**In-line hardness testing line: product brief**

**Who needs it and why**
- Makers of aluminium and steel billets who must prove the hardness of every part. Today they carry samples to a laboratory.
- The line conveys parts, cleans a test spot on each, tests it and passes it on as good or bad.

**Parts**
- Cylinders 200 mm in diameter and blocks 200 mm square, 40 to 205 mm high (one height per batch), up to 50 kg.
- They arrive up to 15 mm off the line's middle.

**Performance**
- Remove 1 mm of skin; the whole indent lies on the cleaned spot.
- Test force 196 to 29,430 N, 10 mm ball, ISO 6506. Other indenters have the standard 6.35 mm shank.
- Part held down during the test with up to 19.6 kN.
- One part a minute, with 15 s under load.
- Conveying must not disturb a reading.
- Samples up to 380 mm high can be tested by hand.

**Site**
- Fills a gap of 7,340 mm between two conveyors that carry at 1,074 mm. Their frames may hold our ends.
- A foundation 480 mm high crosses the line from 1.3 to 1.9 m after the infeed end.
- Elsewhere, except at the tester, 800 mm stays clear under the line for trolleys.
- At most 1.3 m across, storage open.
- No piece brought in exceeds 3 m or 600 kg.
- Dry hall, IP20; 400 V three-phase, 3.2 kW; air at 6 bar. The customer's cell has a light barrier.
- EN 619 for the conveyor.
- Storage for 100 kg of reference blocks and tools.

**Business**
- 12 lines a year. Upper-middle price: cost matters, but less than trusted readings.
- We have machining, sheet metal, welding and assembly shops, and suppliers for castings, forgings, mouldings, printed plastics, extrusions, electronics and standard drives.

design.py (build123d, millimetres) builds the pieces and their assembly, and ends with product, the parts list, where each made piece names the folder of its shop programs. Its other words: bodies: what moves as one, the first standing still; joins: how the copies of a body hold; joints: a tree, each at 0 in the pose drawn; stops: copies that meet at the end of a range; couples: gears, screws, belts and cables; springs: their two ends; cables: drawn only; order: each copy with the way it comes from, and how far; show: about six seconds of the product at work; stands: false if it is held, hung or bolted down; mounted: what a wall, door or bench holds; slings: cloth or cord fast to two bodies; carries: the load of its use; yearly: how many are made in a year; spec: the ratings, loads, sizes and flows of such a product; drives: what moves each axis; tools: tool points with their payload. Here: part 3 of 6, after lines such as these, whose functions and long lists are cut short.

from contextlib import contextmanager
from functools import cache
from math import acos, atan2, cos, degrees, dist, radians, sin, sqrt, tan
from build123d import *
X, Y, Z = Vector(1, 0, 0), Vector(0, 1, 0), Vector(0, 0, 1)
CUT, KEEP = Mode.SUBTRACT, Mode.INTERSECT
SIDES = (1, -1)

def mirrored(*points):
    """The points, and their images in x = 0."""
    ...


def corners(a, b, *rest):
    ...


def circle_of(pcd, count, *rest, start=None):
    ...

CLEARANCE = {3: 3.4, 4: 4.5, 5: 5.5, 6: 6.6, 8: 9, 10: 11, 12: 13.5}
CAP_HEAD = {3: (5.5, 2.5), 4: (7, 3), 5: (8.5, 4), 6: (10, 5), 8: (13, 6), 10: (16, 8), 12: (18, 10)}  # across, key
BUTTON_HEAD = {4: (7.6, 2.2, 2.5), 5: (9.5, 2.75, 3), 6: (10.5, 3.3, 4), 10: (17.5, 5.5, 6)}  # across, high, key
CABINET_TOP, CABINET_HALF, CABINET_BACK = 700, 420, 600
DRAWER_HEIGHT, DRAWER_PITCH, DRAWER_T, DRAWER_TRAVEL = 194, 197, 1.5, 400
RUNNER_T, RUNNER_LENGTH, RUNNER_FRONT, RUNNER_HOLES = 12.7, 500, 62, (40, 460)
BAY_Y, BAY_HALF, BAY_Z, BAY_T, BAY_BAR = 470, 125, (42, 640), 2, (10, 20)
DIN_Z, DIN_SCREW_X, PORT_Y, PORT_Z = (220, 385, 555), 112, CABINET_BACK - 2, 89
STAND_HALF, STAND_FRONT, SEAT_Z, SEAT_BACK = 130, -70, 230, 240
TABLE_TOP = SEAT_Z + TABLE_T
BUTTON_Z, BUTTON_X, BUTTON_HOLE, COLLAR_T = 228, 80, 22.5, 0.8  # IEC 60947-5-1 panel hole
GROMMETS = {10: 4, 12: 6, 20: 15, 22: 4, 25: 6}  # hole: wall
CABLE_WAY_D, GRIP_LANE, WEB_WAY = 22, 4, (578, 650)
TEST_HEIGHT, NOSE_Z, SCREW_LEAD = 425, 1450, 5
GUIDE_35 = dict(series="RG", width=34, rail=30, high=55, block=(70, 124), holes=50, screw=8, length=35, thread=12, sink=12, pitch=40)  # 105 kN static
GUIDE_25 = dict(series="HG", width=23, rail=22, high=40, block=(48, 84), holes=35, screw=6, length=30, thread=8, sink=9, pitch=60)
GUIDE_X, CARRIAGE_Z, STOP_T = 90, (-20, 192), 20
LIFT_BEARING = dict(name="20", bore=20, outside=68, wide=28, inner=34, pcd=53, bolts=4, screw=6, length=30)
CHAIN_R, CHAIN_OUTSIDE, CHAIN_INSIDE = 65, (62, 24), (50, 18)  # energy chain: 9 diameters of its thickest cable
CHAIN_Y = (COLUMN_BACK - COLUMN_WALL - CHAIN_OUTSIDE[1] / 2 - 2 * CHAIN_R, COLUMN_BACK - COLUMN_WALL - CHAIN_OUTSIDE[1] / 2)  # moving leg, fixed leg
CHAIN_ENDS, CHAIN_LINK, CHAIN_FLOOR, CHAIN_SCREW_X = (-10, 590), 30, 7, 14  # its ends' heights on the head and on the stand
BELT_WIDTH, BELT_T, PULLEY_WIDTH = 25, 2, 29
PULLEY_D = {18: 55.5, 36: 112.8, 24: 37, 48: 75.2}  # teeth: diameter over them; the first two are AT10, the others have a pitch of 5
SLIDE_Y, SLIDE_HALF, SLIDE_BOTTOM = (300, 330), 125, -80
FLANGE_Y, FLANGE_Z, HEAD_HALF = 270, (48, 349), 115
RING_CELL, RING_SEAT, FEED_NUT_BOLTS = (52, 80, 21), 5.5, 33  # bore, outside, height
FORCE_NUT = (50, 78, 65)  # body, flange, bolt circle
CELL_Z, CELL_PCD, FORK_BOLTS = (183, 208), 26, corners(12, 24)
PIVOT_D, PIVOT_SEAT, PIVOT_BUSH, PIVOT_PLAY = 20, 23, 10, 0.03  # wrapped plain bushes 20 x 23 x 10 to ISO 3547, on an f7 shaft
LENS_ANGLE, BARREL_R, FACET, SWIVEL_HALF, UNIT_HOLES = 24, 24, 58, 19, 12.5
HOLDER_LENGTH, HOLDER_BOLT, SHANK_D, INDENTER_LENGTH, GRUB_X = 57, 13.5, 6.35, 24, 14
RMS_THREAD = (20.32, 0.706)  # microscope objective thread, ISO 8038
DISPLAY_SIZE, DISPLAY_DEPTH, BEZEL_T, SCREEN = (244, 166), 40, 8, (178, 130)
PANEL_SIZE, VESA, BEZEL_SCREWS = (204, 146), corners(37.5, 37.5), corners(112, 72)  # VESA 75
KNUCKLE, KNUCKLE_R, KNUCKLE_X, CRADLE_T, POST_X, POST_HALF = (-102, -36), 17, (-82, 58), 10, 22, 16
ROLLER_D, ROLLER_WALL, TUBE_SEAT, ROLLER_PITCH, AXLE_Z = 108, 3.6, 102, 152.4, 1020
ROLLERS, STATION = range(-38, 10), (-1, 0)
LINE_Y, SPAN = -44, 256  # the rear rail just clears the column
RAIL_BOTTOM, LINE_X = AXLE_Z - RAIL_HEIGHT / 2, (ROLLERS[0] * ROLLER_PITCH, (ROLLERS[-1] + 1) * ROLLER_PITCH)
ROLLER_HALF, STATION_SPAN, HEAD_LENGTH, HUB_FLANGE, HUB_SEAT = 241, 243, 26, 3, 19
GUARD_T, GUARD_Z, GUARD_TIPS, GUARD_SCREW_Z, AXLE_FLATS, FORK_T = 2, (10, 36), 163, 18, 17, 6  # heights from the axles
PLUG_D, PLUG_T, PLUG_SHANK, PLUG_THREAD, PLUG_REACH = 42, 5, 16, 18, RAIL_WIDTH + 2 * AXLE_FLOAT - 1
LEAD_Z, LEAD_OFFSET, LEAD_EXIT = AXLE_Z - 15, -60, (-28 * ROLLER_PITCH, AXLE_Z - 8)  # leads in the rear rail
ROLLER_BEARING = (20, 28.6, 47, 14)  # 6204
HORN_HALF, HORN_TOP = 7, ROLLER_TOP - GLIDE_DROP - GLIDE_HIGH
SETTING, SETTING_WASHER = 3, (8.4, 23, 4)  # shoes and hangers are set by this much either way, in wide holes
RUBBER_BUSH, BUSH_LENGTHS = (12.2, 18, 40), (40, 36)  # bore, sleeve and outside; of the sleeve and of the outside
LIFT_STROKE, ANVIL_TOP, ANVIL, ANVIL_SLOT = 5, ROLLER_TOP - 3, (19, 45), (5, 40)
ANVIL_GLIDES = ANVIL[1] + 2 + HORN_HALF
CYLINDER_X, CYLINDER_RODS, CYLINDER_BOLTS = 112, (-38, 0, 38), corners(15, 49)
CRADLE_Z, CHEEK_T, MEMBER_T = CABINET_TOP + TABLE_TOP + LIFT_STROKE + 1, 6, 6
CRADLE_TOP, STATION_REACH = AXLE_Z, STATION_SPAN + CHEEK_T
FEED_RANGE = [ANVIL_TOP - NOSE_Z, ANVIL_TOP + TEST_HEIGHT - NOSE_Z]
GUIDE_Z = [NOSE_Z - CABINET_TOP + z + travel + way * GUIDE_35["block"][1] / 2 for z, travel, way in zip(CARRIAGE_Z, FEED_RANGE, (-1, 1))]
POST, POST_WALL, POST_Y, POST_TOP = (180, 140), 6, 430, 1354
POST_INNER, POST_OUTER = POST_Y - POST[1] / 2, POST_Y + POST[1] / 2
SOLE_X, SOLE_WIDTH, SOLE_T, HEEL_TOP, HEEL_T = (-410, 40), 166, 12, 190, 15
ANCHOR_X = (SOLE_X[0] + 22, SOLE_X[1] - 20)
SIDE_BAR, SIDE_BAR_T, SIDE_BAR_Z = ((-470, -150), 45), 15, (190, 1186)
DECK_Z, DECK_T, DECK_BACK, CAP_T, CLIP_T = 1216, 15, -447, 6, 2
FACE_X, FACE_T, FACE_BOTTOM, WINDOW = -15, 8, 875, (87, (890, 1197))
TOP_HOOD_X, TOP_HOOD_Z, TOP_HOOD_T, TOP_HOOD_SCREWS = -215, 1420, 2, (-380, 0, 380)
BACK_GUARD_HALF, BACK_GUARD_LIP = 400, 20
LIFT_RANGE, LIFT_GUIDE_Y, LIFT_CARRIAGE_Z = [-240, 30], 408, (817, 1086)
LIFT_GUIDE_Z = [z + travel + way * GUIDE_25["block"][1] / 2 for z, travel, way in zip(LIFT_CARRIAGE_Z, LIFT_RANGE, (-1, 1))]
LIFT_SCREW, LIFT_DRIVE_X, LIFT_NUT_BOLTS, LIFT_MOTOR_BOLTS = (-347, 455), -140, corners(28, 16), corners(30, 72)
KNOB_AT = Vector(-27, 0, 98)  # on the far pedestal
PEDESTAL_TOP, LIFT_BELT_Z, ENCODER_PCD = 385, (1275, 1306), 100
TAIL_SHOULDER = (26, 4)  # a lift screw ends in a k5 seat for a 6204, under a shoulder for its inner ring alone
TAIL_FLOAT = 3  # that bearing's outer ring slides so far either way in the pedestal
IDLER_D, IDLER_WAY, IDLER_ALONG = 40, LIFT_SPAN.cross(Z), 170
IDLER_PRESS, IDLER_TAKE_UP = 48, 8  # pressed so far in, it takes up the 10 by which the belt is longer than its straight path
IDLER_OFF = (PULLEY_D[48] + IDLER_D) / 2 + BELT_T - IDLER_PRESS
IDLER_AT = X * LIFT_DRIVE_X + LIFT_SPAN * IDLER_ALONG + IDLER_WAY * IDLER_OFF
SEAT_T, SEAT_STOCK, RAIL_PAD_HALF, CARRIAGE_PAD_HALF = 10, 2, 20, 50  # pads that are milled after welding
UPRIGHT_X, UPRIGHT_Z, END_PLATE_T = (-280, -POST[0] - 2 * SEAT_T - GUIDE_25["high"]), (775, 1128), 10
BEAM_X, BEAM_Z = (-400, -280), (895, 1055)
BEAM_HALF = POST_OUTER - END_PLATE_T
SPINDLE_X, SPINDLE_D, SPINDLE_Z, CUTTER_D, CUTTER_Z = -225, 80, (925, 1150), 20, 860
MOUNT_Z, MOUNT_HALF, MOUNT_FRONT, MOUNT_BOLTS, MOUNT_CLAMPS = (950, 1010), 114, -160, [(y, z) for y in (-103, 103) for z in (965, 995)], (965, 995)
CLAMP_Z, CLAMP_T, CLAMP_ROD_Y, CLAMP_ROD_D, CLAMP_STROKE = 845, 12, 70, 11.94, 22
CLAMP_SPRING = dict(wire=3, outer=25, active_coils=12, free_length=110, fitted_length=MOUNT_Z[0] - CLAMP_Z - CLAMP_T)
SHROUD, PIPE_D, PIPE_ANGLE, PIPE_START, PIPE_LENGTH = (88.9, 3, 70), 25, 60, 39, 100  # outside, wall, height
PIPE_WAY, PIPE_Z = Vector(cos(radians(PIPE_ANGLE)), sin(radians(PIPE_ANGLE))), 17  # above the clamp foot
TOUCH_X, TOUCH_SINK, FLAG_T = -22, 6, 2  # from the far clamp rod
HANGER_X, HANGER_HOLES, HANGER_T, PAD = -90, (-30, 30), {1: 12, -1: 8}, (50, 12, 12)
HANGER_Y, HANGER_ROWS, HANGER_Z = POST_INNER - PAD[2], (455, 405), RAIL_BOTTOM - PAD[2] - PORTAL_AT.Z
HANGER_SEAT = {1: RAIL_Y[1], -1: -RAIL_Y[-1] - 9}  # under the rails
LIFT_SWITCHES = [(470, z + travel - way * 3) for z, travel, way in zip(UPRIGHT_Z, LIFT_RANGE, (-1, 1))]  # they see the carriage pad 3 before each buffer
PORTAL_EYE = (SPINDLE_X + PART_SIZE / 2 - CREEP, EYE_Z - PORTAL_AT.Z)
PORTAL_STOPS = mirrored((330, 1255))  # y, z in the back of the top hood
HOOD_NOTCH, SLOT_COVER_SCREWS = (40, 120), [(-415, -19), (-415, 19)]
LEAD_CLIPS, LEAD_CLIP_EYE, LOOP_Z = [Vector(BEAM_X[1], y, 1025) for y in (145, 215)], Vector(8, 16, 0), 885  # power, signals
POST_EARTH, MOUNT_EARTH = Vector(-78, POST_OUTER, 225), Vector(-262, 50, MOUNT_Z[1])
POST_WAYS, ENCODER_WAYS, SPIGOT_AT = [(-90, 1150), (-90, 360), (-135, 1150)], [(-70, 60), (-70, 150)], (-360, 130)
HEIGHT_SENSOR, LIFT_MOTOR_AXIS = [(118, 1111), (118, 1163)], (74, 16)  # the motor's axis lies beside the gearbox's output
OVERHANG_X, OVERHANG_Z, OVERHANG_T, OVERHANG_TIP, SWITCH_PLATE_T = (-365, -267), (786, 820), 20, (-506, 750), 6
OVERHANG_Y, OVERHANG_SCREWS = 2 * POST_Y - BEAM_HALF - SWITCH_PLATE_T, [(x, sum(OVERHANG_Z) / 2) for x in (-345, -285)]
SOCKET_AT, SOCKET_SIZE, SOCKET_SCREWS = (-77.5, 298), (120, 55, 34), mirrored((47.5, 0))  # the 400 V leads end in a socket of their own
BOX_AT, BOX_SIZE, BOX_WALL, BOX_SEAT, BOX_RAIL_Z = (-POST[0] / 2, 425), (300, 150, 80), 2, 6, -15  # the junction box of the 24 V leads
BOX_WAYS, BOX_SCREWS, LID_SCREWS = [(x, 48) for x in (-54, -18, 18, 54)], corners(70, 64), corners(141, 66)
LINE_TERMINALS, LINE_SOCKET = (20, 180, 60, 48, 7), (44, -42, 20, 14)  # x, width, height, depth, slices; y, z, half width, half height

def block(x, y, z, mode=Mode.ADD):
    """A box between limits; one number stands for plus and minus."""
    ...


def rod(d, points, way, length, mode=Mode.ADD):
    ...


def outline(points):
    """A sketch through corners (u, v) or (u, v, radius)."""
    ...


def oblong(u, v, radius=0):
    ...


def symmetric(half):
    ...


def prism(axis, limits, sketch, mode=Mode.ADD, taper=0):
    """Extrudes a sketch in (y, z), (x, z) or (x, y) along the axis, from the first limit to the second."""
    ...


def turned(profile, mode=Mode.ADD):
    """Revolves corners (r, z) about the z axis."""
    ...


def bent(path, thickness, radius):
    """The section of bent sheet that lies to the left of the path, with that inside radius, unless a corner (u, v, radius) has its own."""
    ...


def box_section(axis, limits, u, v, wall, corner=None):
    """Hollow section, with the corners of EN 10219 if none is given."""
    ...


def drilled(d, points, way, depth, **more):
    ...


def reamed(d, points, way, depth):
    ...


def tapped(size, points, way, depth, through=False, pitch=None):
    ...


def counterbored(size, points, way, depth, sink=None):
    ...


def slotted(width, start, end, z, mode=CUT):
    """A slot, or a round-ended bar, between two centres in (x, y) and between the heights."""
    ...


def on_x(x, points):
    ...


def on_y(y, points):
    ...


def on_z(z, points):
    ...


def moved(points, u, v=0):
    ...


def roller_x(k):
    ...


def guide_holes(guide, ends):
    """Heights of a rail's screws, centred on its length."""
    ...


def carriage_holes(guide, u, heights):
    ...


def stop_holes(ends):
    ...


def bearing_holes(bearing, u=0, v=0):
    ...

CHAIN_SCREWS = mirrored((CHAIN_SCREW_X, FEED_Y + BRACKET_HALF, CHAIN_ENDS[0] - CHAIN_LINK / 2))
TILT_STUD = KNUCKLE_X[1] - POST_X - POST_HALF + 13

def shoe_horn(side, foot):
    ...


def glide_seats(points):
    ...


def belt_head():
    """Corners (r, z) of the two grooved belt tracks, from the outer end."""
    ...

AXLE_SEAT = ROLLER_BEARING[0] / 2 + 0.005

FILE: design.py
@cache
def make_cradle_bar():
    """It passes through the anvil and under the belt, and carries a glide on either side of the anvil and the tester's pair of shoes."""
    front, back, notch, waist = LINE_Y - STATION_SPAN, LINE_Y + STATION_SPAN, ANVIL_GLIDES - HORN_HALF, CABINET_TOP + TABLE_TOP + ANVIL_SLOT[1] - 2
    beside = [(notch, waist, 2), (notch, HORN_TOP), (notch + 2 * HORN_HALF, HORN_TOP), (notch + 2 * HORN_HALF, CRADLE_TOP, 4)]
    with BuildPart() as bar:
        prism("x", MEMBER_T / 2, [(front, RAIL_BOTTOM + 4), (-110, CRADLE_Z, 20), (back, CRADLE_Z), (back, RAIL_BOTTOM - 7), (GUARD_TIPS + 7, RAIL_BOTTOM - 7, 2), (GUARD_TIPS + 7, CRADLE_TOP),
                                  *shoe_horn(1, CRADLE_TOP), *symmetric(beside[::-1]), *shoe_horn(-1, CRADLE_TOP), (front, CRADLE_TOP)])
        glide_seats([(0, s * ANVIL_GLIDES) for s in SIDES])
    return bar.part


@cache
def make_cradle_cheek():
    """The station's rollers lie in its open slots, and lift out together with their belt."""
    slot, top = AXLE_FLATS / 2 + 0.1, AXLE_Z + 22
    with BuildPart() as cheek:
        prism("y", CHEEK_T / 2, symmetric([(10, CRADLE_Z + 5, 3), (ROLLER_PITCH + 8, RAIL_BOTTOM, 5), (ROLLER_PITCH + 8, top, 5)]))
        for k, d in zip(STATION, (AXLE_FLATS, ROLLER_BEARING[0])):
            x = roller_x(k)
            with BuildPart(mode=CUT):
                rod(d + 0.2, (x, -CHEEK_T, AXLE_Z + 0.1), Y, 2 * CHEEK_T)
                block((x - slot, x + slot), CHEEK_T, (AXLE_Z + 0.1, top))
                block((x - slot, x + slot), CHEEK_T, (RAIL_BOTTOM, top), KEEP)
        x, end = roller_x(0), roller_x(0) + LEAD_OFFSET - 8
        prism("y", CHEEK_T / 2, [(x + 3, AXLE_Z), (x - 4, AXLE_Z), (x - 4, LEAD_Z + 4, 2.5), (end, LEAD_Z + 4, 3), (end, LEAD_Z - 6, 3), (x + 3, LEAD_Z - 6, 3)], CUT)  # the drum motor's lead
    return cheek.part


@cache
def make_tapped_pad():
    """Welded to a rail or a post, whose wall is too thin for a thread."""
    with BuildPart() as pad:
        block(*PAD[:2], (0, PAD[2]))
        tapped(8, [(x, 0, PAD[2]) for x in HANGER_HOLES], -Z, PAD[2], through=True)
    return pad.part


def rail_hanger(side):
    """It stands under a rail. Its wide holes take up both weldments' errors and set the conveyor level."""
    y, thick = HANGER_SEAT[side], HANGER_T[side]
    with BuildPart() as hanger:
        prism("x", PAD[0], bent([(HANGER_Y, HANGER_ROWS[1] - 20), (HANGER_Y, HANGER_Z), (min(y - 15, HANGER_Y - 60), HANGER_Z)], thick, 21 if side > 0 else 12))
        drilled(8 + 2 * SETTING, [(x, y, HANGER_Z) for x in HANGER_HOLES], -Z, thick)
        drilled(8 + 2 * SETTING, [(x, HANGER_Y, row) for x in HANGER_HOLES for row in HANGER_ROWS], -Y, thick)
    return hanger.part


@cache
def make_near_hanger():
    return rail_hanger(-1)


@cache
def make_far_hanger():
    return rail_hanger(1)


# ---------------------------------------------------------------- portal

def portal_post(side):
    with BuildPart() as post:
        box_section("z", (SOLE_T, POST_TOP), (-POST[0], 0), sorted((side * POST_INNER, side * POST_OUTER)), POST_WALL)
        tapped(6, [(-POST[0], side * LIFT_GUIDE_Y, z) for z in guide_holes(GUIDE_25, LIFT_GUIDE_Z) + stop_holes(LIFT_GUIDE_Z)], X, POST_WALL, through=True)
        drilled(10, [(-150, side * POST_OUTER, z) for z in (378, 498, 618)], -side * Y, POST_WALL)
        if side > 0:
            drilled(8, [(0, y, 1074) for y in (402, 482)], -X, POST_WALL)
            tapped(5, on_y(POST_OUTER, moved(SOCKET_SCREWS, *SOCKET_AT) + moved(BOX_SCREWS, *BOX_AT)), -Y, POST_WALL, through=True)
            drilled(25, on_y(POST_OUTER, [SOCKET_AT]), -Y, POST_WALL)  # the cables rise inside the post
            drilled(CABLE_WAY_D, on_y(POST_OUTER, moved(BOX_WAYS, *BOX_AT)), -Y, POST_WALL)
            drilled(25, on_y(POST_INNER, POST_WAYS), Y, POST_WALL)
            tapped(12, on_x(-POST[0], LIFT_SWITCHES), X, POST_WALL, through=True, pitch=1)
            tapped(12, on_y(POST_INNER, [PORTAL_EYE]), Y, POST_WALL, through=True, pitch=1)
            tapped(4, [POST_EARTH], -Y, POST_WALL, through=True)
    return post.part


@cache
def make_near_post():
    return portal_post(-1)


@cache
def make_far_post():
    return portal_post(1)


@cache
def make_rail_pad():
    """Origin on the post, level with the rail's middle. Both pads are milled to seat and shoulder in one set-up of the welded portal."""
    middle, half = sum(LIFT_GUIDE_Z) / 2, GUIDE_25["width"] / 2
    long = LIFT_GUIDE_Z[1] - middle + STOP_T
    with BuildPart() as pad:
        block((-SEAT_T - SEAT_STOCK, 0), RAIL_PAD_HALF, long)
        block((-SEAT_T - SEAT_STOCK, -SEAT_T), (-half, RAIL_PAD_HALF), long, CUT)
        tapped(6, [(-SEAT_T, 0, z - middle) for z in guide_holes(GUIDE_25, LIFT_GUIDE_Z) + stop_holes(LIFT_GUIDE_Z)], X, SEAT_T, through=True)
    return pad.part


@cache
def make_sole_plate():
    with BuildPart() as sole:
        prism("z", (0, SOLE_T), oblong(SOLE_X, SOLE_WIDTH / 2, 4))
        drilled(12 + 2 * SETTING, [(x, s * 55, SOLE_T) for x in ANCHOR_X for s in SIDES], -Z, SOLE_T)  # M12 anchors
        tapped(12, [(x, 0, SOLE_T) for x in ANCHOR_X], -Z, SOLE_T, through=True)  # jacking screws set height and plumb before it is grouted
    return sole.part


@cache
def make_heel():
    with BuildPart() as heel:
        box_section("z", (SOLE_T, HEEL_TOP), (-2 * POST[0], -POST[0]), POST[1] / 2, POST_WALL)
    return heel.part


@cache
def make_heel_plate():
    with BuildPart() as plate:
        prism("z", HEEL_T / 2, oblong((-390, -POST[0]), POST[1] / 2, 3))
        tapped(12, [(LIFT_SCREW[0], LIFT_SCREW[1] - POST_Y, HEEL_T / 2)], -Z, HEEL_T, through=True)
    return plate.part


@cache
def make_side_bar():
    with BuildPart() as bar:
        block(SIDE_BAR[0], SIDE_BAR_T / 2, (0, SIDE_BAR[1]))
    return bar.part


@cache
def make_pedestal_stay():
    """It stands 2 off the pedestal's head, which welding cannot close, and backs it against a knock."""
    with BuildPart() as stay:
        box_section("x", (LIFT_SCREW[0] + 37, -POST[0]), 25, (PEDESTAL_TOP - 50, PEDESTAL_TOP), 4)
    return stay.part


@cache
def make_pedestal():
    """Origin on the heel plate."""
    high, (_, _, outside, wide) = PEDESTAL_TOP - HEEL_TOP - HEEL_T, ROLLER_BEARING
    with BuildPart() as pedestal:
        turned([(0, -HEEL_T), (4.7, -HEEL_T), (6, 1.3 - HEEL_T), (6, -3), (4.7, -3), (4.7, 0), (27, 0), (27, high - 55), (35, high - 50), (35, high), (outside / 2 + 0.5, high),
                (outside / 2 + 0.01, high - 0.5), (outside / 2 + 0.01, high - wide - TAIL_FLOAT), (19, high - wide - TAIL_FLOAT), (19, high - wide - 4), (0, high - wide - 4)])
        drilled(10, [(27, 0, 60)], -X, 54)  # for a tommy bar
        tapped(6, [KNOB_AT], X, 12)
    return pedestal.part


@cache
def make_deck():
    top, (x, y) = DECK_Z + DECK_T, LIFT_SCREW
    with BuildPart() as deck:
        prism("z", (DECK_Z, top), [(DECK_BACK, -POST_OUTER), (-POST[0], -POST_OUTER), (-POST[0], -POST_INNER), (FACE_X - FACE_T, -POST_INNER), (FACE_X - FACE_T, POST_INNER), (-POST[0], POST_INNER), (-POST[0], POST_OUTER), (DECK_BACK, POST_OUTER)])
        for s in SIDES:
            prism("z", (DECK_Z, top), oblong((DECK_BACK - 30, x + 12.5), (s * y - 12.5, s * y + 12.5), 12), CUT)  # the screws come in from behind
            rod(LIFT_BEARING["inner"] + 4, (x, s * y, DECK_Z), Z, DECK_T, CUT)  # clear of the turning inner ring
            tapped(6, on_z(top, bearing_holes(LIFT_BEARING, x, s * y)), -Z, DECK_T, through=True)
            tapped(4, on_z(top, moved(SLOT_COVER_SCREWS, 0, s * y)), -Z, DECK_T, through=True)
            slotted(CLEARANCE[10], *[(p.X, s * p.Y) for p in (IDLER_AT + IDLER_WAY * (IDLER_PRESS + 3), IDLER_AT - IDLER_WAY * IDLER_TAKE_UP)], (DECK_Z, top))
        rod(30, (LIFT_DRIVE_X, 0, DECK_Z), Z, DECK_T, CUT)
        rod(20, (*ENCODER_WAYS[1], DECK_Z), Z, DECK_T, CUT)
        tapped(8, on_z(DECK_Z, moved(LIFT_MOTOR_BOLTS, LIFT_DRIVE_X)), Z, DECK_T, through=True)
        tapped(5, [(DECK_BACK, v, top - DECK_T / 2) for v in TOP_HOOD_SCREWS], X, 11)
    return deck.part


@cache
def make_slot_cover():
    """It shuts the deck's slot behind a lift screw."""
    with BuildPart() as cover:
        prism("z", (0, TOP_HOOD_T), oblong((DECK_BACK + 1, LIFT_SCREW[0] - LIFT_BEARING["outside"] / 2 - 1), 26, 3))
        drilled(CLEARANCE[4], on_z(0, SLOT_COVER_SCREWS), Z, TOP_HOOD_T)
    return cover.part


@cache
def make_face_plate():
    with BuildPart() as face:
        block((FACE_X - FACE_T, FACE_X), POST_INNER, (FACE_BOTTOM, POST_TOP))
        prism("x", (FACE_X - FACE_T, FACE_X), oblong(*WINDOW, 4), CUT)
        drilled(10, [(FACE_X, s * 32, 1242) for s in SIDES], -X, FACE_T)
        tapped(5, on_x(FACE_X, HEIGHT_SENSOR), -X, FACE_T, through=True)
    return face.part


@cache
def make_face_stiffener():
    with BuildPart() as bar:
        block((FACE_X - 80, FACE_X), POST_INNER, (FACE_BOTTOM - 10, FACE_BOTTOM))
    return bar.part


@cache
def make_cap_plate():
    top = POST_TOP + CAP_T
    with BuildPart() as cap:
        prism("z", (POST_TOP, top), oblong((TOP_HOOD_X + 0.5, 0), POST_OUTER, 10))
        prism("z", (POST_TOP, top), oblong((TOP_HOOD_X - HOOD_NOTCH[0] - 20, TOP_HOOD_X + 20), HOOD_NOTCH[1] + 20, 10))  # floor of the hood's notch
        rod(86, (LIFT_DRIVE_X, 0, top), -Z, CAP_T, CUT)
        rod(12, (*ENCODER_WAYS[0], top), -Z, CAP_T, CUT)
        tapped(5, on_z(top, moved(circle_of(ENCODER_PCD, 4), LIFT_DRIVE_X)), -Z, CAP_T, through=True)
    return cap.part


@cache
def make_cable_clip():
    with BuildPart() as clip:
        prism("x", 15, bent([(25, 28), (-25, 28), (-25, 0), (25, 0)], CLIP_T, CLIP_T))
    return clip.part


@cache
def make_top_hood():
    t, back, side, low, relief = TOP_HOOD_T, DECK_BACK - TOP_HOOD_T, POST_OUTER + TOP_HOOD_T, DECK_Z + DECK_T + 1, 2 * TOP_HOOD_T + 0.5
    with BuildPart() as hood:
        prism("y", side - relief - t, bent([(TOP_HOOD_X, POST_TOP + CAP_T), (TOP_HOOD_X, TOP_HOOD_Z), (back, TOP_HOOD_Z), (back, DECK_Z)], t, t))
        prism("x", (back + relief, TOP_HOOD_X - relief), bent([(side, low), (side, TOP_HOOD_Z), (-side, TOP_HOOD_Z), (-side, low)], t, t))
        for s in SIDES:
            block((TOP_HOOD_X - relief, -POST[0]), (s * POST_OUTER, s * side), (low, POST_TOP))
        prism("z", (POST_TOP, TOP_HOOD_Z), oblong((TOP_HOOD_X - HOOD_NOTCH[0], 0), HOOD_NOTCH[1], 5), CUT)
        drilled(CLEARANCE[5], [(back, y, DECK_Z + DECK_T / 2) for y in TOP_HOOD_SCREWS], X, t)
        drilled(BUTTON_HOLE, on_x(back, PORTAL_STOPS), X, t)
    return hood.part


@cache
def make_back_guard():
    """It hangs on the hood's screws and shuts the room behind the face plate's window."""
    t, inner, top, (_, y) = TOP_HOOD_T, DECK_BACK - TOP_HOOD_T, DECK_Z + DECK_T - 1, SPIGOT_AT
    with BuildPart() as guard:
        prism("y", BACK_GUARD_HALF, bent([(inner - t, top), (inner - t, FACE_BOTTOM), (inner + BACK_GUARD_LIP, FACE_BOTTOM)], t, t))
        prism("x", (inner - t, inner), oblong((y - PIPE_D, y + PIPE_D), (DECK_Z - 1.5 * PIPE_D, top + PIPE_D), 10), CUT)  # for the extraction's hose
        drilled(CLEARANCE[5], [(inner - t, v, DECK_Z + DECK_T / 2) for v in TOP_HOOD_SCREWS], X, t)
    return guard.part


@cache
def make_hood_baffle():
    """It walls the hood's notch off from the belts."""
    front, back, half = TOP_HOOD_X - 4, TOP_HOOD_X - HOOD_NOTCH[0] - 8, HOOD_NOTCH[1] + 8
    with BuildPart() as baffle:
        prism("z", (POST_TOP + CAP_T, TOP_HOOD_Z - 2 * TOP_HOOD_T - 1), bent([(front, half), (back, half), (back, -half), (front, -half)], TOP_HOOD_T, TOP_HOOD_T))
    return baffle.part


@cache
def make_crossbeam():
    x, y = LIFT_SCREW
    with BuildPart() as beam:
        box_section("y", BEAM_HALF, BEAM_X, BEAM_Z, POST_WALL)
        for s in SIDES:
            rod(48, (x, s * y, BEAM_Z[0]), Z, POST_WALL, CUT)
            rod(40, (x, s * y, BEAM_Z[1]), -Z, POST_WALL, CUT)
            tapped(6, on_z(BEAM_Z[0], moved(LIFT_NUT_BOLTS, x, s * y)), Z, POST_WALL, through=True)
        tapped(6, on_x(BEAM_X[1], MOUNT_BOLTS), -X, POST_WALL, through=True)
        tapped(5, LEAD_CLIPS, -X, POST_WALL, through=True)
    return beam.part


@cache
def make_nut_pad():
    """Origin under the crossbeam; faced after welding."""
    with BuildPart() as pad:
        block(41, 30, (-SEAT_T, 0))
        rod(49, (0, 0, 0), -Z, SEAT_T, CUT)
        tapped(6, on_z(-SEAT_T, LIFT_NUT_BOLTS), Z, SEAT_T, through=True)
    return pad.part


def upright_holes():
    return [(y - POST_Y, z - sum(UPRIGHT_Z) / 2) for y, z in carriage_holes(GUIDE_25, LIFT_GUIDE_Y, LIFT_CARRIAGE_Z) if y > 0]


@cache
def make_carriage_pad():
    """Placed as the upright. Both pads are faced in one set-up of the welded crossbeam."""
    with BuildPart() as pad:
        block((UPRIGHT_X[1], UPRIGHT_X[1] + SEAT_T), CARRIAGE_PAD_HALF, (UPRIGHT_Z[1] - UPRIGHT_Z[0]) / 2)
        drilled(CLEARANCE[6], on_x(UPRIGHT_X[1] + SEAT_T, upright_holes()), -X, SEAT_T)
    return pad.part


@cache
def make_upright():
    """Origin in its middle; turned over, it serves on the near side."""
    middle, holes = sum(UPRIGHT_Z) / 2, upright_holes()
    with BuildPart() as upright:
        box_section("z", UPRIGHT_Z[1] - middle, UPRIGHT_X, BEAM_HALF - POST_Y, POST_WALL)
        drilled(CLEARANCE[6], on_x(UPRIGHT_X[1], holes), -X, POST_WALL)
        drilled(12, on_x(UPRIGHT_X[0], holes), X, POST_WALL)  # for the key
    return upright.part


@cache
def make_switch_plate():
    """Welded to the far upright; origin on the face that the switch lies on."""
    with BuildPart() as plate:
        prism("y", (0, SWITCH_PLATE_T), oblong((OVERHANG_X[0] + 6, UPRIGHT_X[1] - 12), (OVERHANG_Z[0] - 4, OVERHANG_Z[1] + 4), 4))
        tapped(5, on_y(0, OVERHANG_SCREWS), Y, SWITCH_PLATE_T, through=True)
    return plate.part


@cache
def make_end_plate():
    with BuildPart() as plate:
        prism("y", END_PLATE_T / 2, oblong((-425, UPRIGHT_X[0]), UPRIGHT_Z, 3))
        prism("y", END_PLATE_T / 2, oblong((-490, -420), (1060, 1111), 3))  # lifting eye
        prism("y", END_PLATE_T / 2, oblong((-462, -432), (1072, 1099), 5), CUT)
    return plate.part


@cache
def make_spindle_mount():
    back, lug = BEAM_X[1], 24
    plan = [(MOUNT_HALF, back), (MOUNT_HALF, back + 20), (86, back + 20, 8.5), (86, SPINDLE_X + 17, 12), (lug, SPINDLE_X + 41, 8.5), (lug, MOUNT_FRONT, 3)]
    with BuildPart() as mount:
        prism("z", MOUNT_Z, [(p[1], p[0], *p[2:]) for p in symmetric(plan)])
        rod(SPINDLE_D, (SPINDLE_X, 0, MOUNT_Z[0]), Z, MOUNT_Z[1] - MOUNT_Z[0], CUT)
        block((SPINDLE_X, MOUNT_FRONT), 3.5, MOUNT_Z, CUT)  # slit
        reamed(12, [(SPINDLE_X, s * CLAMP_ROD_Y, MOUNT_Z[1]) for s in SIDES], -Z, MOUNT_Z[1] - MOUNT_Z[0])
        drilled(CLEARANCE[6], on_x(back, MOUNT_BOLTS), X, 20)
        tapped(4, [MOUNT_EARTH], -Z, 11)
        drilled(20, [(SPINDLE_X + TOUCH_X, CLAMP_ROD_Y, MOUNT_Z[1])], -Z, TOUCH_SINK, flat=True)
        tapped(8, [(SPINDLE_X + TOUCH_X, CLAMP_ROD_Y, MOUNT_Z[1])], -Z, 24, pitch=1)
        drilled(6, [(SPINDLE_X + TOUCH_X, CLAMP_ROD_Y, MOUNT_Z[0])], Z, 35)  # the touch switch's lead
        drilled(CLEARANCE[6], [(MOUNT_FRONT - 10, -lug, z) for z in MOUNT_CLAMPS], Y, lug - 3.5)
        tapped(6, [(MOUNT_FRONT - 10, lug, z) for z in MOUNT_CLAMPS], -Y, lug - 3.5, through=True)
    return mount.part


@cache
def make_clamp_foot():
    with BuildPart() as foot:
        prism("z", (0, CLAMP_T), oblong(46, CLAMP_ROD_Y + 22, 15))
        rod(56, (0, 0, 0), Z, CLAMP_T, CUT)
        tapped(8, [(0, s * CLAMP_ROD_Y, CLAMP_T) for s in SIDES], -Z, CLAMP_T, through=True)
    return foot.part


@cache
def make_suction_pipe():
    with BuildPart() as pipe:
        rod(PIPE_D, (0, 0, 0), Z, PIPE_LENGTH)
        rod(PIPE_D - 4, (0, 0, 0), Z, PIPE_LENGTH, CUT)
    return pipe.part


@cache
def make_cutter_shroud():
    """Origin on the clamp foot. It slides over the spindle and shuts cutter and chips in; the suction draws its air through that gap."""
    d, wall, high = SHROUD
    with BuildPart() as shroud:
        turned(oblong((d / 2 - wall, d / 2), (0, high)))
        drilled(PIPE_D, [PIPE_WAY * d / 2 + Z * PIPE_Z], -PIPE_WAY, 2 * wall)
    return shroud.part


@cache
def make_touch_flag():
    """It lifts off the touch switch as soon as the clamp foot meets a part."""
    with BuildPart() as flag:
        rod(2 * (6 - TOUCH_X), (0, 0, 0), Z, FLAG_T)
        drilled(8.4, [(0, 0, 0)], Z, FLAG_T)
    return flag.part


@cache
def make_clamp_rod():
    """Origin on the clamp foot; the shoulder ends the foot's stroke."""
    top, stop = MOUNT_Z[1] - CLAMP_Z - CLAMP_T, CLAMP_SPRING["fitted_length"] - CLAMP_STROKE
    with BuildPart() as part:
        turned([(0, 0.5 - CLAMP_T), (3.1, 0.5 - CLAMP_T), (4, 1.5 - CLAMP_T), (4, -2.5), (3.1, -2.5), (3.1, 0), (8, 0), (8, stop), (CLAMP_ROD_D / 2, stop), (CLAMP_ROD_D / 2, top), (3.1, top), (3.1, top + 2.5), (4, top + 2.5), (4, top + 12), (3.1, top + 13), (0, top + 13)])
        drilled(4, [(8, 0, 8)], -X, 16)  # for a tommy bar
    return part.part


@cache
def make_clamp_spring():
    with BuildPart() as spring:
        rod(CLAMP_SPRING["outer"], (0, 0, 0), Z, CLAMP_SPRING["fitted_length"])
        rod(CLAMP_SPRING["outer"] - 2 * CLAMP_SPRING["wire"], (0, 0, 0), Z, CLAMP_SPRING["fitted_length"], CUT)
    return spring.part


# ---------------------------------------------------------------- bought parts, to their catalogue sizes

def hexagon(across):
    return circle_of(across / cos(radians(30)), 6, start=0)


@cache
def make_screw(size, length, head="cap"):
    across, high, key = BUTTON_HEAD[size] if head == "button" else (CAP_HEAD[size][0], size, CAP_HEAD[size][1])
    crown = [(across / 2, 0.15 * high), (0.38 * across, 0.65 * high), (0.2 * across, high)] if head == "button" else [(across / 2, 0.9 * high), (0.44 * across, high)]
    with BuildPart() as screw:
        turned([(0, -length), (0.45 * size, -length), (size / 2, 0.05 * size - length), (size / 2, 0), (across / 2, 0), *crown, (0, high)])
        prism("z", (0.45 * high, high), hexagon(key), CUT)
    return screw.part


@cache
def make_shoulder_screw():
    """ISO 7379, shoulder 10 x 30, M8."""
    with BuildPart() as screw:
        turned([(0, -43), (3.5, -43), (4, -42.5), (4, -30), (4.98, -30), (4.98, 0), (8, 0), (8, 6.4), (7.4, 7), (0, 7)])
        prism("z", (3, 7), hexagon(5), CUT)
    return screw.part


@cache
def make_tapping_screw(length):
    with BuildPart() as screw:
        turned([(0, -length), (0.35, -length), (1.75, 2.8 - length), (1.75, 0), (3.3, 0), (3.3, 1.7), (2.25, 2.9), (0, 2.9)])
    return screw.part


@cache
def make_pin(d, length):
    """Dowels, set screws, threaded sensors and the like, from z = 0 up."""
    with BuildPart() as pin:
        rod(d, (0, 0, 0), Z, length)
        chamfer(pin.edges().filter_by(GeomType.CIRCLE), min(0.1 * d, 0.6))
    return pin.part


@cache
def make_set_screw(size, length):
    with BuildPart() as screw:
        turned([(0, -length), (0.39 * size, -length), (size / 2, 0.12 * size - length), (size / 2, 0), (0, 0)])
        prism("z", (-size / 2, 0), hexagon(size / 2), CUT)
    return screw.part


@cache
def make_ring(bore, outside, high):
    """Washers, shims, spacers, round nuts and bearing rings."""
    with BuildPart() as ring:
        turned(oblong((bore / 2, outside / 2), (0, high)))
    return ring.part


@cache
def make_rubber_bush():
    """Origin on the end of its inner sleeve; the rubber and its outer steel shell are drawn as one"""
    (_, sleeve, outside), (long, short) = RUBBER_BUSH, BUSH_LENGTHS
    with BuildPart() as bush:
        turned(oblong((sleeve / 2, outside / 2 + 0.04), ((long - short) / 2, (long + short) / 2)))
    return bush.part


@cache
def make_shaft_nut(d, outside):
    """It is turned by a face spanner."""
    with BuildPart() as nut:
        turned(oblong((d / 2, outside / 2), (0, 12)))
        rod(3.2, circle_of((d + outside) / 2, 4, 12), -Z, 5, CUT)
    return nut.part


@cache
def make_cable_grip():
    """A split insert that clamps up to four cables in a round way; origin under its rim."""
    r = CABLE_WAY_D / 2
    with BuildPart() as grip:
        turned([(0, 2), (r + 2, 2), (r + 2, 0), (r + 0.35, 0), (r + 0.35, -11), (r - 0.4, -12), (0, -12)])
        for s in SIDES:
            slotted(7.4, (-GRIP_LANE, s * GRIP_LANE), (GRIP_LANE, s * GRIP_LANE), (-12, 2))
    return grip.part


@cache
def make_cable_clamp():
    """P-clip; origin on its screw hole, the eye upright."""
    with BuildPart() as clamp:
        block((0, 2), (-6, LEAD_CLIP_EYE.Y), 6)
        rod(16, LEAD_CLIP_EYE - Z * 6, Z, 12)
        rod(14, LEAD_CLIP_EYE - Z * 6, Z, 12, CUT)
        rod(CLEARANCE[5], (0, 0, 0), X, 2, CUT)
    return clamp.part


@cache
def make_grommet(hole):
    """Origin under its rim."""
    r, end = hole / 2, -GROMMETS[hole]
    with BuildPart() as grommet:
        turned([(r - 1.25, 1.5), (r + 2, 1.5), (r + 2, 0), (r + 0.04, 0), (r + 0.04, end + 0.5), (r - 0.4, end), (r - 1.25, end)])
    return grommet.part


@cache
def make_grease_nipple():
    """DIN 71412 A M6; origin under its hexagon."""
    with BuildPart() as nipple:
        turned([(0, -5.5), (3, -5.5), (3, 0), (2.2, 3), (2.2, 5.5), (3.25, 7.5), (1.5, 10), (0, 10)])
        prism("z", (0, 3), hexagon(7))
    return nipple.part


@cache
def make_knob():
    """Origin under its collar."""
    with BuildPart() as knob:
        turned([(0, -10), (3, -10), (3, 0), (7, 0), (7, 8), (12.5, 10), (12.5, 24, 3), (0, 24)])
    return knob.part


@cache
def make_earth_lug():
    with BuildPart() as lug:
        prism("z", (0, 0.8), [(4, -4, 3.9), (4, 4, 3.9), (-4, 4), (-9, 2), (-9, -2), (-4, -4)])
        rod(4.5, (-8, 0, 2.25), -X, 8)
        rod(4.3, (0, 0, 0), Z, 0.8, CUT)
    return lug.part


@cache
def make_thin_nut(size, across):
    with BuildPart() as nut:
        prism("z", (0, size / 2), hexagon(across))
        turned([(0, 0), (across / 2, 0), (0.6 * across, 0.1 * across), (0.6 * across, size / 2 - 0.1 * across), (across / 2, size / 2), (0, size / 2)], KEEP)
        rod(size, (0, 0, 0), Z, size / 2, CUT)
    return nut.part


@cache
def make_lock_nut():
    with BuildPart() as nut:
        prism("z", (0, 6.8), hexagon(13))
        turned([(0, 6.8), (6.1, 6.8), (5.2, 9.2), (0, 9.2)])
        rod(8, (0, 0, 0), Z, 9.2, CUT)
    return nut.part


@cache
def make_levelling_foot():
    with BuildPart() as foot:
        turned([(0, 0), (30, 0), (30, 4), (11, 8), (11, 14), (6, 14), (6, 52), (0, 52)])
    return foot.part


@cache
def make_runner_channel():
    with BuildPart() as channel:
        prism("y", (0, RUNNER_LENGTH), [(0, -22.5), (11, -22.5), (11, -16), (9, -18), (3, -18), (3, 18), (9, 18), (11, 16), (11, 22.5), (0, 22.5)])
        block((3, 11), (RUNNER_LENGTH - 3, RUNNER_LENGTH), 20)
        block((3, 6), (RUNNER_LENGTH - DRAWER_TRAVEL - 23, RUNNER_LENGTH - DRAWER_TRAVEL - 13), 5)
        rod(4, [(0, y, 0) for y in RUNNER_HOLES], X, 3, CUT)
    return channel.part


@cache
def make_runner_bar():
    with BuildPart() as bar:
        prism("y", (0, RUNNER_LENGTH - 3), [(3.05, -17.95), (8.97, -17.95), (RUNNER_T, -14.2), (RUNNER_T, 14.2), (8.97, 17.95), (3.05, 17.95)])
        block((3, 6.2), (0, RUNNER_LENGTH - 13), 8, CUT)
        rod(4, [(RUNNER_T, y, 0) for y in RUNNER_HOLES], -X, 7, CUT)
    return bar.part


GUIDES = {35: (GUIDE_35, GUIDE_Z), 25: (GUIDE_25, LIFT_GUIDE_Z)}


def rail_section(guide, play=0):
    """The rail lies on y = 0 and stands toward -y."""
    half, high = guide["width"] / 2 + play, guide["rail"] + play
    return symmetric([(half, 0), (half, -0.3 * high), (half - 3.5, -0.42 * high), (half - 3.5, -0.6 * high), (half, -0.72 * high), (half, -high)])


@cache
def make_guide_rail(size):
    guide, ends = GUIDES[size]
    with BuildPart() as rail:
        prism("z", ends, rail_section(guide))
        counterbored(guide["screw"], [(0, -guide["rail"], z) for z in guide_holes(guide, ends)], Y, guide["rail"], guide["sink"])
    return rail.part


@cache
def make_carriage(size):
    guide = GUIDES[size][0]
    (wide, long), high, holes = guide["block"], guide["high"], guide["holes"] / 2
    with BuildPart() as carriage:
        block(wide / 2, (-high, -6), long / 2 - 12)
        block(wide / 2 - 1, (1 - high, -6), long / 2)  # end seals
        prism("z", long / 2, rail_section(guide, 0.02), CUT)
        rod(guide["screw"], on_y(-high, corners(holes, holes)), Y, guide["thread"], CUT)
    return carriage.part


@cache
def make_rail_stop(size):
    guide = GUIDES[size][0]
    with BuildPart() as stop:
        prism("y", (-guide["rail"] - 12, 0), oblong(guide["width"] / 2, STOP_T / 2, 2))
        counterbored(guide["screw"], [(0, -guide["rail"] - 12, 0)], Y, guide["rail"] + 12, guide["sink"] + 12)
    return stop.part


def keyed(d, z, mode=Mode.ADD):
    """A shaft end or its bore, with the parallel key toward -x."""
    play = 0.02 * (mode == CUT)
    rod(d + play, (0, 0, z[0]), Z, z[1] - z[0], mode)
    block((-d / 2 - 2 - 10 * play, 0), 2.5 + play, z, mode)

@cache
def make_ball_screw(d, length, journal, wide, seat, seat_z, neck=0, tail=0, collar=0):
    """Origin on the shoulder under its thrust bearing; the ball thread is drawn plain"""
    with BuildPart() as screw:
        rod(d, (0, 0, -length), Z, length - neck)
        if neck:
            rod(journal + 3, (0, 0, -length), Z, length)
        if collar:
            rod(collar, (0, 0, 0), -Z, 6)
        if tail:
            r, rim, shoulder = AXLE_SEAT, TAIL_SHOULDER[0] / 2, -length - TAIL_SHOULDER[1]
            turned([(0, shoulder - tail), (r - 0.5, shoulder - tail), (r, shoulder - tail + 1), (r, shoulder), (rim, shoulder), (rim, -length), (0, -length)])
        rod(journal, (0, 0, -length), Z, length + wide + 16)
        keyed(seat, (wide + 16, seat_z))
    return screw.part


NUTS = {"Feed": (50, 75, (0, 70), oblong(46, 46, 14), 14, corners(FEED_NUT_BOLTS, FEED_NUT_BOLTS), 10.05),
        "Force": (32, FORCE_NUT[0], (-45, 0), oblong(FORCE_NUT[1] / 2, FORCE_NUT[1] / 2, FORCE_NUT[1] / 2 - 0.5), 10, circle_of(FORCE_NUT[2], 4), CLEARANCE[6]),
        "Lift": (32, 47.5, (-45, 0), oblong(39, 30, 18), 12, LIFT_NUT_BOLTS, CLEARANCE[6])}  # screw, body, its length, flange, its thickness, holes, their size


@cache
def make_ball_nut(name):
    d, body, (start, end), flange, thick, holes, size = NUTS[name]
    with BuildPart() as nut:
        rod(body, (0, 0, start), Z, end - start)
        prism("z", (0, thick), flange)
        rod(d + 0.04, (0, 0, start), Z, end - start + thick, CUT)
        rod(size, on_z(0, holes), Z, thick, CUT)
    return nut.part


def make_thrust_ring(bearing, outer):
    """ZKLF double-row thrust bearing; its screws enter at z = 0."""
    wide, edge, r = bearing["wide"], bearing["outside" if outer else "bore"] / 2, bearing["inner"] / 2 + 0.02 * outer
    race = [(r, 0), (r, wide / 2 - 5), (r + 3, wide / 2 - 2), (r + 3, wide / 2 + 2), (r, wide / 2 + 5), (r, wide)]
    with BuildPart() as ring:
        turned([*race, (edge, wide), (edge, 0)])
        if outer:
            counterbored(bearing["screw"], on_z(0, bearing_holes(bearing)), Z, wide, bearing["screw"] + 1)
    return ring.part


@cache
def make_lift_ring(outer):
    return make_thrust_ring(LIFT_BEARING, outer)


@cache
def make_pulley(teeth, bore, flanges=2):
    """Its teeth are drawn plain"""
    r, rim = PULLEY_D[teeth] / 2, (PULLEY_WIDTH - BELT_WIDTH - 1) / 2
    with BuildPart() as pulley:
        rod(2 * r, (0, 0, 0), Z, PULLEY_WIDTH)
        rod(2 * r + 6, [(0, 0, 0), (0, 0, PULLEY_WIDTH - rim)][:flanges], Z, rim)
        keyed(bore, (0, PULLEY_WIDTH), CUT)
        rod(5, (0, 0, PULLEY_WIDTH / 2), X, r, CUT)
    return pulley.part


@cache
def make_belt(first, second, apart, wide, thick):
    """Round two wheels of those diameters, the second along x."""
    with BuildPart() as belt:
        for more, mode in ((thick, Mode.ADD), (0, CUT)):
            a, b = first / 2 + more, second / 2 + more
            turn = acos((a - b) / apart)
            u, v = cos(turn), sin(turn)
            with BuildSketch():
                with BuildLine():
                    ThreePointArc((a * u, a * v), (-a, 0), (a * u, -a * v))
                    Line((a * u, -a * v), (apart + b * u, -b * v))
                    ThreePointArc((apart + b * u, -b * v), (apart + b, 0), (apart + b * u, b * v))
                    Line((apart + b * u, b * v), (a * u, a * v))
                make_face()
            extrude(amount=wide / 2, both=True, mode=mode)
    return belt.part


@cache
def make_lift_belt():
    """Origin on the screw's pulley, x toward the motor's; the idler presses on its back."""
    apart = dist(LIFT_SCREW, (LIFT_DRIVE_X, 0))
    wheels, idler = (Vector(0, 0), Vector(apart, 0)), Vector(apart - IDLER_ALONG, IDLER_OFF)
    with BuildPart() as belt:
        for more, mode in ((BELT_T, Mode.ADD), (0, CUT)):
            r, back = PULLEY_D[48] / 2 + more, IDLER_D / 2 + BELT_T - more
            turns = [atan2(idler.Y, idler.X - wheel.X) + s * acos((r + back) / (idler - wheel).length) for wheel, s in zip(wheels, SIDES)]
            first, second = (Vector(cos(turn), sin(turn)) for turn in turns)
            with BuildSketch():
                with BuildLine():
                    ThreePointArc(first * r, (-r, 0), (0, -r))
                    Line((0, -r), (apart, -r))
                    ThreePointArc((apart, -r), (apart + r, 0), wheels[1] + second * r)
                    Line(wheels[1] + second * r, idler - second * back)
                    ThreePointArc(idler - second * back, idler - Y * back, idler - first * back)
                    Line(idler - first * back, first * r)
                make_face()
            extrude(amount=BELT_WIDTH / 2, both=True, mode=mode)
    return belt.part


CHAIN_BEND_Z = NOSE_Z - CABINET_TOP + CHAIN_ENDS[0] - CHAIN_LINK + FEED_RANGE[0] / 2  # the bend travels half as far as the head


def end_link(y, top, way):
    """It is open toward the bend's middle, for the cable ties."""
    (wide, high), z = CHAIN_OUTSIDE, (top - CHAIN_LINK, top)
    block(wide / 2, (y - high / 2, y + high / 2), z)
    block(CHAIN_INSIDE[0] / 2, (y + way * high / 2, y - way * CHAIN_INSIDE[1] / 2), z, CUT)


@cache
def make_energy_chain():
    """Placed as the stand. The links roll as the head moves; all but the end link on the head are drawn as one"""
    (near, far), floor = CHAIN_Y, CHAIN_Y[1] + CHAIN_OUTSIDE[1] / 2
    with BuildPart() as chain:
        for (wide, high), mode in ((CHAIN_OUTSIDE, Mode.ADD), (CHAIN_INSIDE, CUT)):
            with BuildSketch(Plane.YZ):
                with Locations((near + CHAIN_R, CHAIN_BEND_Z)):
                    Circle(CHAIN_R + high / 2)
                    Circle(CHAIN_R - high / 2, mode=CUT)
                    Rectangle(4 * CHAIN_R, 2 * CHAIN_R, align=(Align.CENTER, Align.MIN), mode=CUT)
                for y, end in zip(CHAIN_Y, (NOSE_Z - CABINET_TOP + CHAIN_ENDS[0], CHAIN_ENDS[1])):
                    add(outline(oblong((y - high / 2, y + high / 2), (CHAIN_BEND_Z, end - CHAIN_LINK))))
            extrude(amount=wide / 2, both=True, mode=mode)
        end_link(far, CHAIN_ENDS[1], -1)
        block(CHAIN_INSIDE[0] / 2, (floor - CHAIN_FLOOR, floor), (CHAIN_ENDS[1] - CHAIN_LINK, CHAIN_ENDS[1]))
        rod(4, mirrored((CHAIN_SCREW_X, floor, CHAIN_ENDS[1] - CHAIN_LINK / 2)), -Y, CHAIN_FLOOR, CUT)
    return chain.part


@cache
def make_energy_chain_end():
    """Placed as the head."""
    with BuildPart() as link:
        end_link(CHAIN_Y[0], CHAIN_ENDS[0], 1)
        rod(CLEARANCE[5], CHAIN_SCREWS, Y, CHAIN_OUTSIDE[1], CUT)
    return link.part


def make_servo_case(gearbox):
    """Planetary gearbox, servo with its encoder and two plugs; origin on the mounting face."""
    half, long, end, neck = gearbox["d"] / 2, gearbox["long"], gearbox["long"] + gearbox["motor"], gearbox["shaft"] / 2 + 1.52
    with BuildPart() as case:
        rod(gearbox["pilot"] - 0.05, (0, 0, 0), Z, 3)
        rod(2 * half, (0, 0, 0), -Z, long)
        prism("z", (-long, -long - 14), oblong(half, half, 3))
        prism("z", (-long - 14, -end), oblong(half - 1, half - 1, 9))
        rod(2 * half - 10, (0, 0, -end), -Z, 22)
        with Locations(Rot(0, 0, gearbox["plugs"])):
            block(11, (half - 10, half + 12), (-long - 30, -long - 52))
            block(9, (half - 10, half + 10), (-end, -end - 18))
        turned([(0, 3), (neck, 3), (neck, -10), (20.02, -10), (20.02, -24.04), (0, -24.04)], CUT)
        rod(5, on_z(0, circle_of(gearbox["pcd"], 4)), -Z, 10, CUT)
    return case.part


def make_servo_output(gearbox):
    d = gearbox["shaft"]
    with BuildPart() as output:
        turned([(0, 4), (d / 2 + 1.5, 4), (d / 2 + 1.5, -10.02), (20, -10.02), (20, -24.02), (0, -24.02)])
        rod(d, (0, 0, 4), Z, 12)
        keyed(d, (16, 16 + PULLEY_WIDTH))
    return output.part


@cache
def make_load_cell():
    high = CELL_Z[1] - CELL_Z[0]
    with BuildPart() as cell:
        turned([(0, 0), (34, 0), (34, high - 5), (27, high - 1), (19, high - 1), (19, high), (0, high)])
        rod(5, on_z(high, circle_of(CELL_PCD, 4)), -Z, 11, CUT)
        rod(5, on_z(0, FORK_BOLTS), Z, 12, CUT)
    return cell.part


def pivot_flange():
    """Flange and spigot that the stepper and the camera share; origin on the fork's side, z outward."""
    prism("z", (0, 3), oblong(15.5, 15.5, 2))
    rod(PIVOT_SEAT - 0.04, (0, 0, 0), -Z, 3)
    rod(18, (0, 0, 0), -Z, 3, CUT)
    rod(CLEARANCE[3], on_z(0, corners(UNIT_HOLES, UNIT_HOLES)), Z, 3, CUT)


@cache
def make_stepper_case():
    with BuildPart() as case:
        pivot_flange()
        rod(28, (0, 0, 3), Z, 26)
        rod(27, (0, 0, 29), Z, 32)
        turned([(0, 0), (3.02, 0), (3.02, 6), (8.02, 6), (8.02, 12.04), (0, 12.04)], CUT)
    return case.part


@cache
def make_stepper_shaft():
    with BuildPart() as shaft:
        turned([(0, -23), (3, -23), (3, 6.02), (8, 6.02), (8, 12.02), (0, 12.02)])
        block((2.5, 4), 3, (-23, -10), CUT)
    return shaft.part


@cache
def make_camera():
    with BuildPart() as camera:
        pivot_flange()
        rod(22, (0, 0, 3), Z, 28)  # tube lens and coaxial lamp
        prism("z", (31, 60), oblong(13.5, 13.5, 6))
        rod(18, (0, 0, 0), Z, 8, CUT)  # the parallel beam enters beside its axis
    return camera.part


@cache
def make_prism():
    with BuildPart() as glass:
        rod(8.9, (0, 0, -4.45), Z, 9.45)
        prism("y", 5, [(-5, -5), (5, 5), (5, -5)], CUT)
    return glass.part


@cache
def make_lens():
    with BuildPart() as lens:
        turned([(4, 5), (RMS_THREAD[0] / 2, 5), (RMS_THREAD[0] / 2, 0), (12, 0), (12, -56), (7, -65), (4, -65), (4, -64), (0, -64), (0, 0), (4, 0)])
    return lens.part


@cache
def make_indenter():
    """Brinell ball of 10 on a shank with a flat; origin on its shoulder."""
    with BuildPart() as indenter:
        turned([(0, 13), (SHANK_D / 2, 13), (SHANK_D / 2, 0), (8, 0), (8, -14), (5.5, 3 - INDENTER_LENGTH), (0, 3 - INDENTER_LENGTH)])
        with Locations((0, 0, 5 - INDENTER_LENGTH)):
            Sphere(5)
        block(4, (-4, -2.6), (3, 11), CUT)
    return indenter.part


@cache
def make_brick(x, y, z, holes=(), d=0):
    """The case of a module or sensor, standing on z = 0, with its fixing holes."""
    with BuildPart() as case:
        prism("z", (0, z), oblong(x / 2, y / 2, min(x, y) / 12))
        if holes:
            rod(d, on_z(0, holes), Z, z, CUT)
    return case.part


@cache
def make_push_button(stop=False):
    """Origin on the panel's face, z outward."""
    head = [(15, 0), (15, 7), (10, 7), (10, 13), (20, 15), (20, 23), (15, 28), (0, 29)] if stop else [(14, 0), (14, 6), (11, 7), (11, 9), (0, 9)]
    with BuildPart() as button:
        turned([(0, -44), (10, -44), (10, -14), (11, -14), (11, 0), *head])
    return button.part


@cache
def make_hex_key():
    with BuildPart() as key:
        prism("z", (-95, 12), hexagon(5))
        rod(12, (0, -38, 16), Y, 76)
    return key.part


@cache
def make_din_rail():
    """EN 60715 top hat, 35 x 7.5."""
    with BuildPart() as rail:
        prism("x", BAY_HALF - 3, [(v, u) for u, v in symmetric([(13.5, 0), (13.5, 6.5), (17.5, 6.5), (17.5, 7.5), (12.5, 7.5), (12.5, 1)])])
        rod(CLEARANCE[5], mirrored((DIN_SCREW_X, 0, 0)), Y, 1, CUT)
    return rail.part


@cache
def make_din_module(wide, high, deep, slices=1):
    with BuildPart() as module:
        prism("x", wide / 2, [(3, -high / 2), (deep - 18, -high / 2), (deep - 18, 14 - high / 2), (deep, 14 - high / 2), (deep, high / 2 - 14), (deep - 18, high / 2 - 14), (deep - 18, high / 2), (3, high / 2)])
        block(wide / 2, (3, 7.5), 16.7, CUT)
        block(wide / 2, (6.5, 7.5), 17.5, CUT)
        for k in range(1, slices):
            x = wide * (k / slices - 0.5)
            block((x - 0.4, x + 0.4), (deep - 24, deep), high, CUT)
    return module.part


@cache
def make_port(wide, high):
    """Snap-in panel part; origin on the panel's outer face."""
    with BuildPart() as port:
        block(wide, (-28, 0), high)
        block(wide + 2, (0, 1.5), high + 2)
        prism("x", wide / 2, [(-2, -high - 0.6), (-2, high + 0.6), (-9, high), (-9, -high)])
        block(wide - 3, (-10, 1.5), high - 3, CUT)
    return port.part


@cache
def make_power_socket():
    """Origin on the post; the leads end on its crimp contacts."""
    with BuildPart() as socket:
        add(make_brick(*SOCKET_SIZE, tuple(SOCKET_SCREWS), CLEARANCE[5]))
        prism("z", (0, 14), oblong(36, 18, 6), CUT)
    return socket.part


@cache
def make_junction_box():
    """Origin on the post, y outward."""
    (wide, high, deep), (y, z, half, tall) = BOX_SIZE, LINE_SOCKET
    with BuildPart() as box:
        prism("y", (0, deep - BOX_WALL), oblong(wide / 2, high / 2, 4))
        prism("y", (BOX_WALL, deep), oblong(wide / 2 - BOX_WALL, high / 2 - BOX_WALL, 2), CUT)
        for u, v in LID_SCREWS:
            block((u - 7, u + 7), (deep - BOX_WALL - 10, deep - BOX_WALL), (v - 7, v + 7))
        rod(4, on_y(deep, LID_SCREWS), -Y, 12, CUT)
        block(BAY_HALF - 3, (0, BOX_SEAT), (BOX_RAIL_Z - 13, BOX_RAIL_Z + 13))  # seat of the rail
        rod(5, mirrored((DIN_SCREW_X, 0, BOX_RAIL_Z)), Y, BOX_SEAT, CUT)
        rod(CLEARANCE[5], on_y(0, BOX_SCREWS), Y, BOX_WALL, CUT)
        rod(CABLE_WAY_D + 0.8, on_y(0, BOX_WAYS), Y, BOX_WALL, CUT)
        block((-wide / 2, BOX_WALL - wide / 2), (y - half - 0.1, y + half + 0.1), (z - tall - 0.1, z + tall + 0.1), CUT)
    return box.part


@cache
def make_junction_box_lid():
    wide, high, deep = BOX_SIZE
    with BuildPart() as lid:
        prism("y", (deep - BOX_WALL, deep), oblong(wide / 2, high / 2, 4))
        rod(CLEARANCE[4], on_y(deep, LID_SCREWS), -Y, BOX_WALL, CUT)
    return lid.part


@cache
def make_folding_cover(high, folds, front, back, skirt):
    """Origin at its lower end, which is a flat flange like the upper one. Each fold is a round bulge, with a narrow crease to the next."""
    pitch, thick = (high - skirt - 6) / folds, 0.5
    crease, crest = 0.12 * pitch, 0.36 * pitch - thick
    bulge = lambda z: [(back, z + crease, 0.85 * crease), (front, z + crease, crest), (front, z + pitch - crease, crest), (back, z + pitch - crease, 0.85 * crease)]
    with BuildPart() as cover:
        prism("x", SLIDE_HALF + 3, bent([(back, high), *[p for k in range(folds) for p in bulge(skirt + 3 + k * pitch)][::-1], (back, 0)], thick, 0))
        block(HEAD_HALF - 8, (back - 12, back + 3), (0, 2))
        block(HEAD_HALF - 8, (back - 12, back + 3), (high - 2, high))
    return cover.part


@cache
def make_panel_pc():
    with BuildPart() as panel:
        block(PANEL_SIZE[0] / 2, PANEL_SIZE[1] / 2, (-16, -4))
        block(70, 55, (3 - DISPLAY_DEPTH, -16))
        rod(4, on_z(3 - DISPLAY_DEPTH, VESA), Z, 9, CUT)
    return panel.part


@cache
def make_clamp_lever(stud, handle, rise):
    with BuildPart() as lever:
        turned([(0, -stud), (4, -stud), (4, 0), (7, 0), (7, 6), (9, 8), (9, 20), (6, 23), (0, 23)])
        prism("y", 4, [(0, 11), (9, 11), (handle, 13 + rise, 2.5), (handle, 20 + rise, 2.5), (9, 22), (0, 22)])
    return lever.part


@cache
def make_tension_lever():
    """Its domed hub is nearly as thick as the knuckle that it clamps."""
    with BuildPart() as lever:
        turned([(0, -TILT_STUD), (4, -TILT_STUD), (4, 0), (KNUCKLE_R - 2, 0), (KNUCKLE_R - 2, 46, 12), (0, 46)])
        prism("y", 4, [(0, 9), (14, 9), (32, 17, 30), (49, 17, 2.5), (49, 25, 2.5), (32, 24, 30), (14, 19), (0, 19)])
    return lever.part


@cache
def make_cylinder_body():
    """Origin on its upper face."""
    with BuildPart() as body:
        prism("z", (-50, 0), oblong(24, 56, 3))
        block(10.05, 46.05, (-20 - LIFT_STROKE, -12), CUT)
        rod(12.04, [(0, y, 0) for y in CYLINDER_RODS], -Z, 12, CUT)
        rod(5, on_z(0, CYLINDER_BOLTS), -Z, 12, CUT)
    return body.part


@cache
def make_cylinder_rods():
    top = CRADLE_Z - CABINET_TOP - SEAT_Z
    with BuildPart() as rods:
        block(10, 46, (-20, -12))
        rod(12, [(0, y, -12) for y in CYLINDER_RODS], Z, top + 12)
        rod(6, [(0, y, top) for y in CYLINDER_RODS[::2]], -Z, 12, CUT)
    return rods.part


@cache
def make_drum_shell():
    front, back, r = -ROLLER_HALF, ROLLER_HALF, ROLLER_D / 2
    with BuildPart() as shell:
        turned([(10.02, back), *[(u, back - z) for u, z in belt_head()], (r, back - HEAD_LENGTH), (r, front), (10.02, front), (10.02, front + 20), (r - 4, front + 20), (r - 4, back - 54), (10.02, back - 54)])
    return shell.part


@cache
def make_drum_stator(station=False):
    """Axle, motor and planetary gearing. The axle has two flats at the rear and tapped ends; the station's has flats at both ends."""
    front, back, reach = 20.02 - ROLLER_HALF, ROLLER_HALF - 54.02, STATION_REACH if station else SPAN
    with BuildPart() as stator:
        turned([(0, -reach), (10, -reach), (10, front), (16, front), (16, -120), (38, -120), (38, -20), (45, -20), (45, 150), (16, 150), (16, back), (10, back), (10, reach), (0, reach)])
        for s in SIDES:
            for end in SIDES if station else (1,):
                block((s * AXLE_FLATS / 2, s * 11), 11, (end * (reach - FORK_T - 0.3), end * reach), CUT)
            if not station:
                rod(10, (0, 0, s * reach), -s * Z, PLUG_THREAD + 3, CUT)
    return stator.part
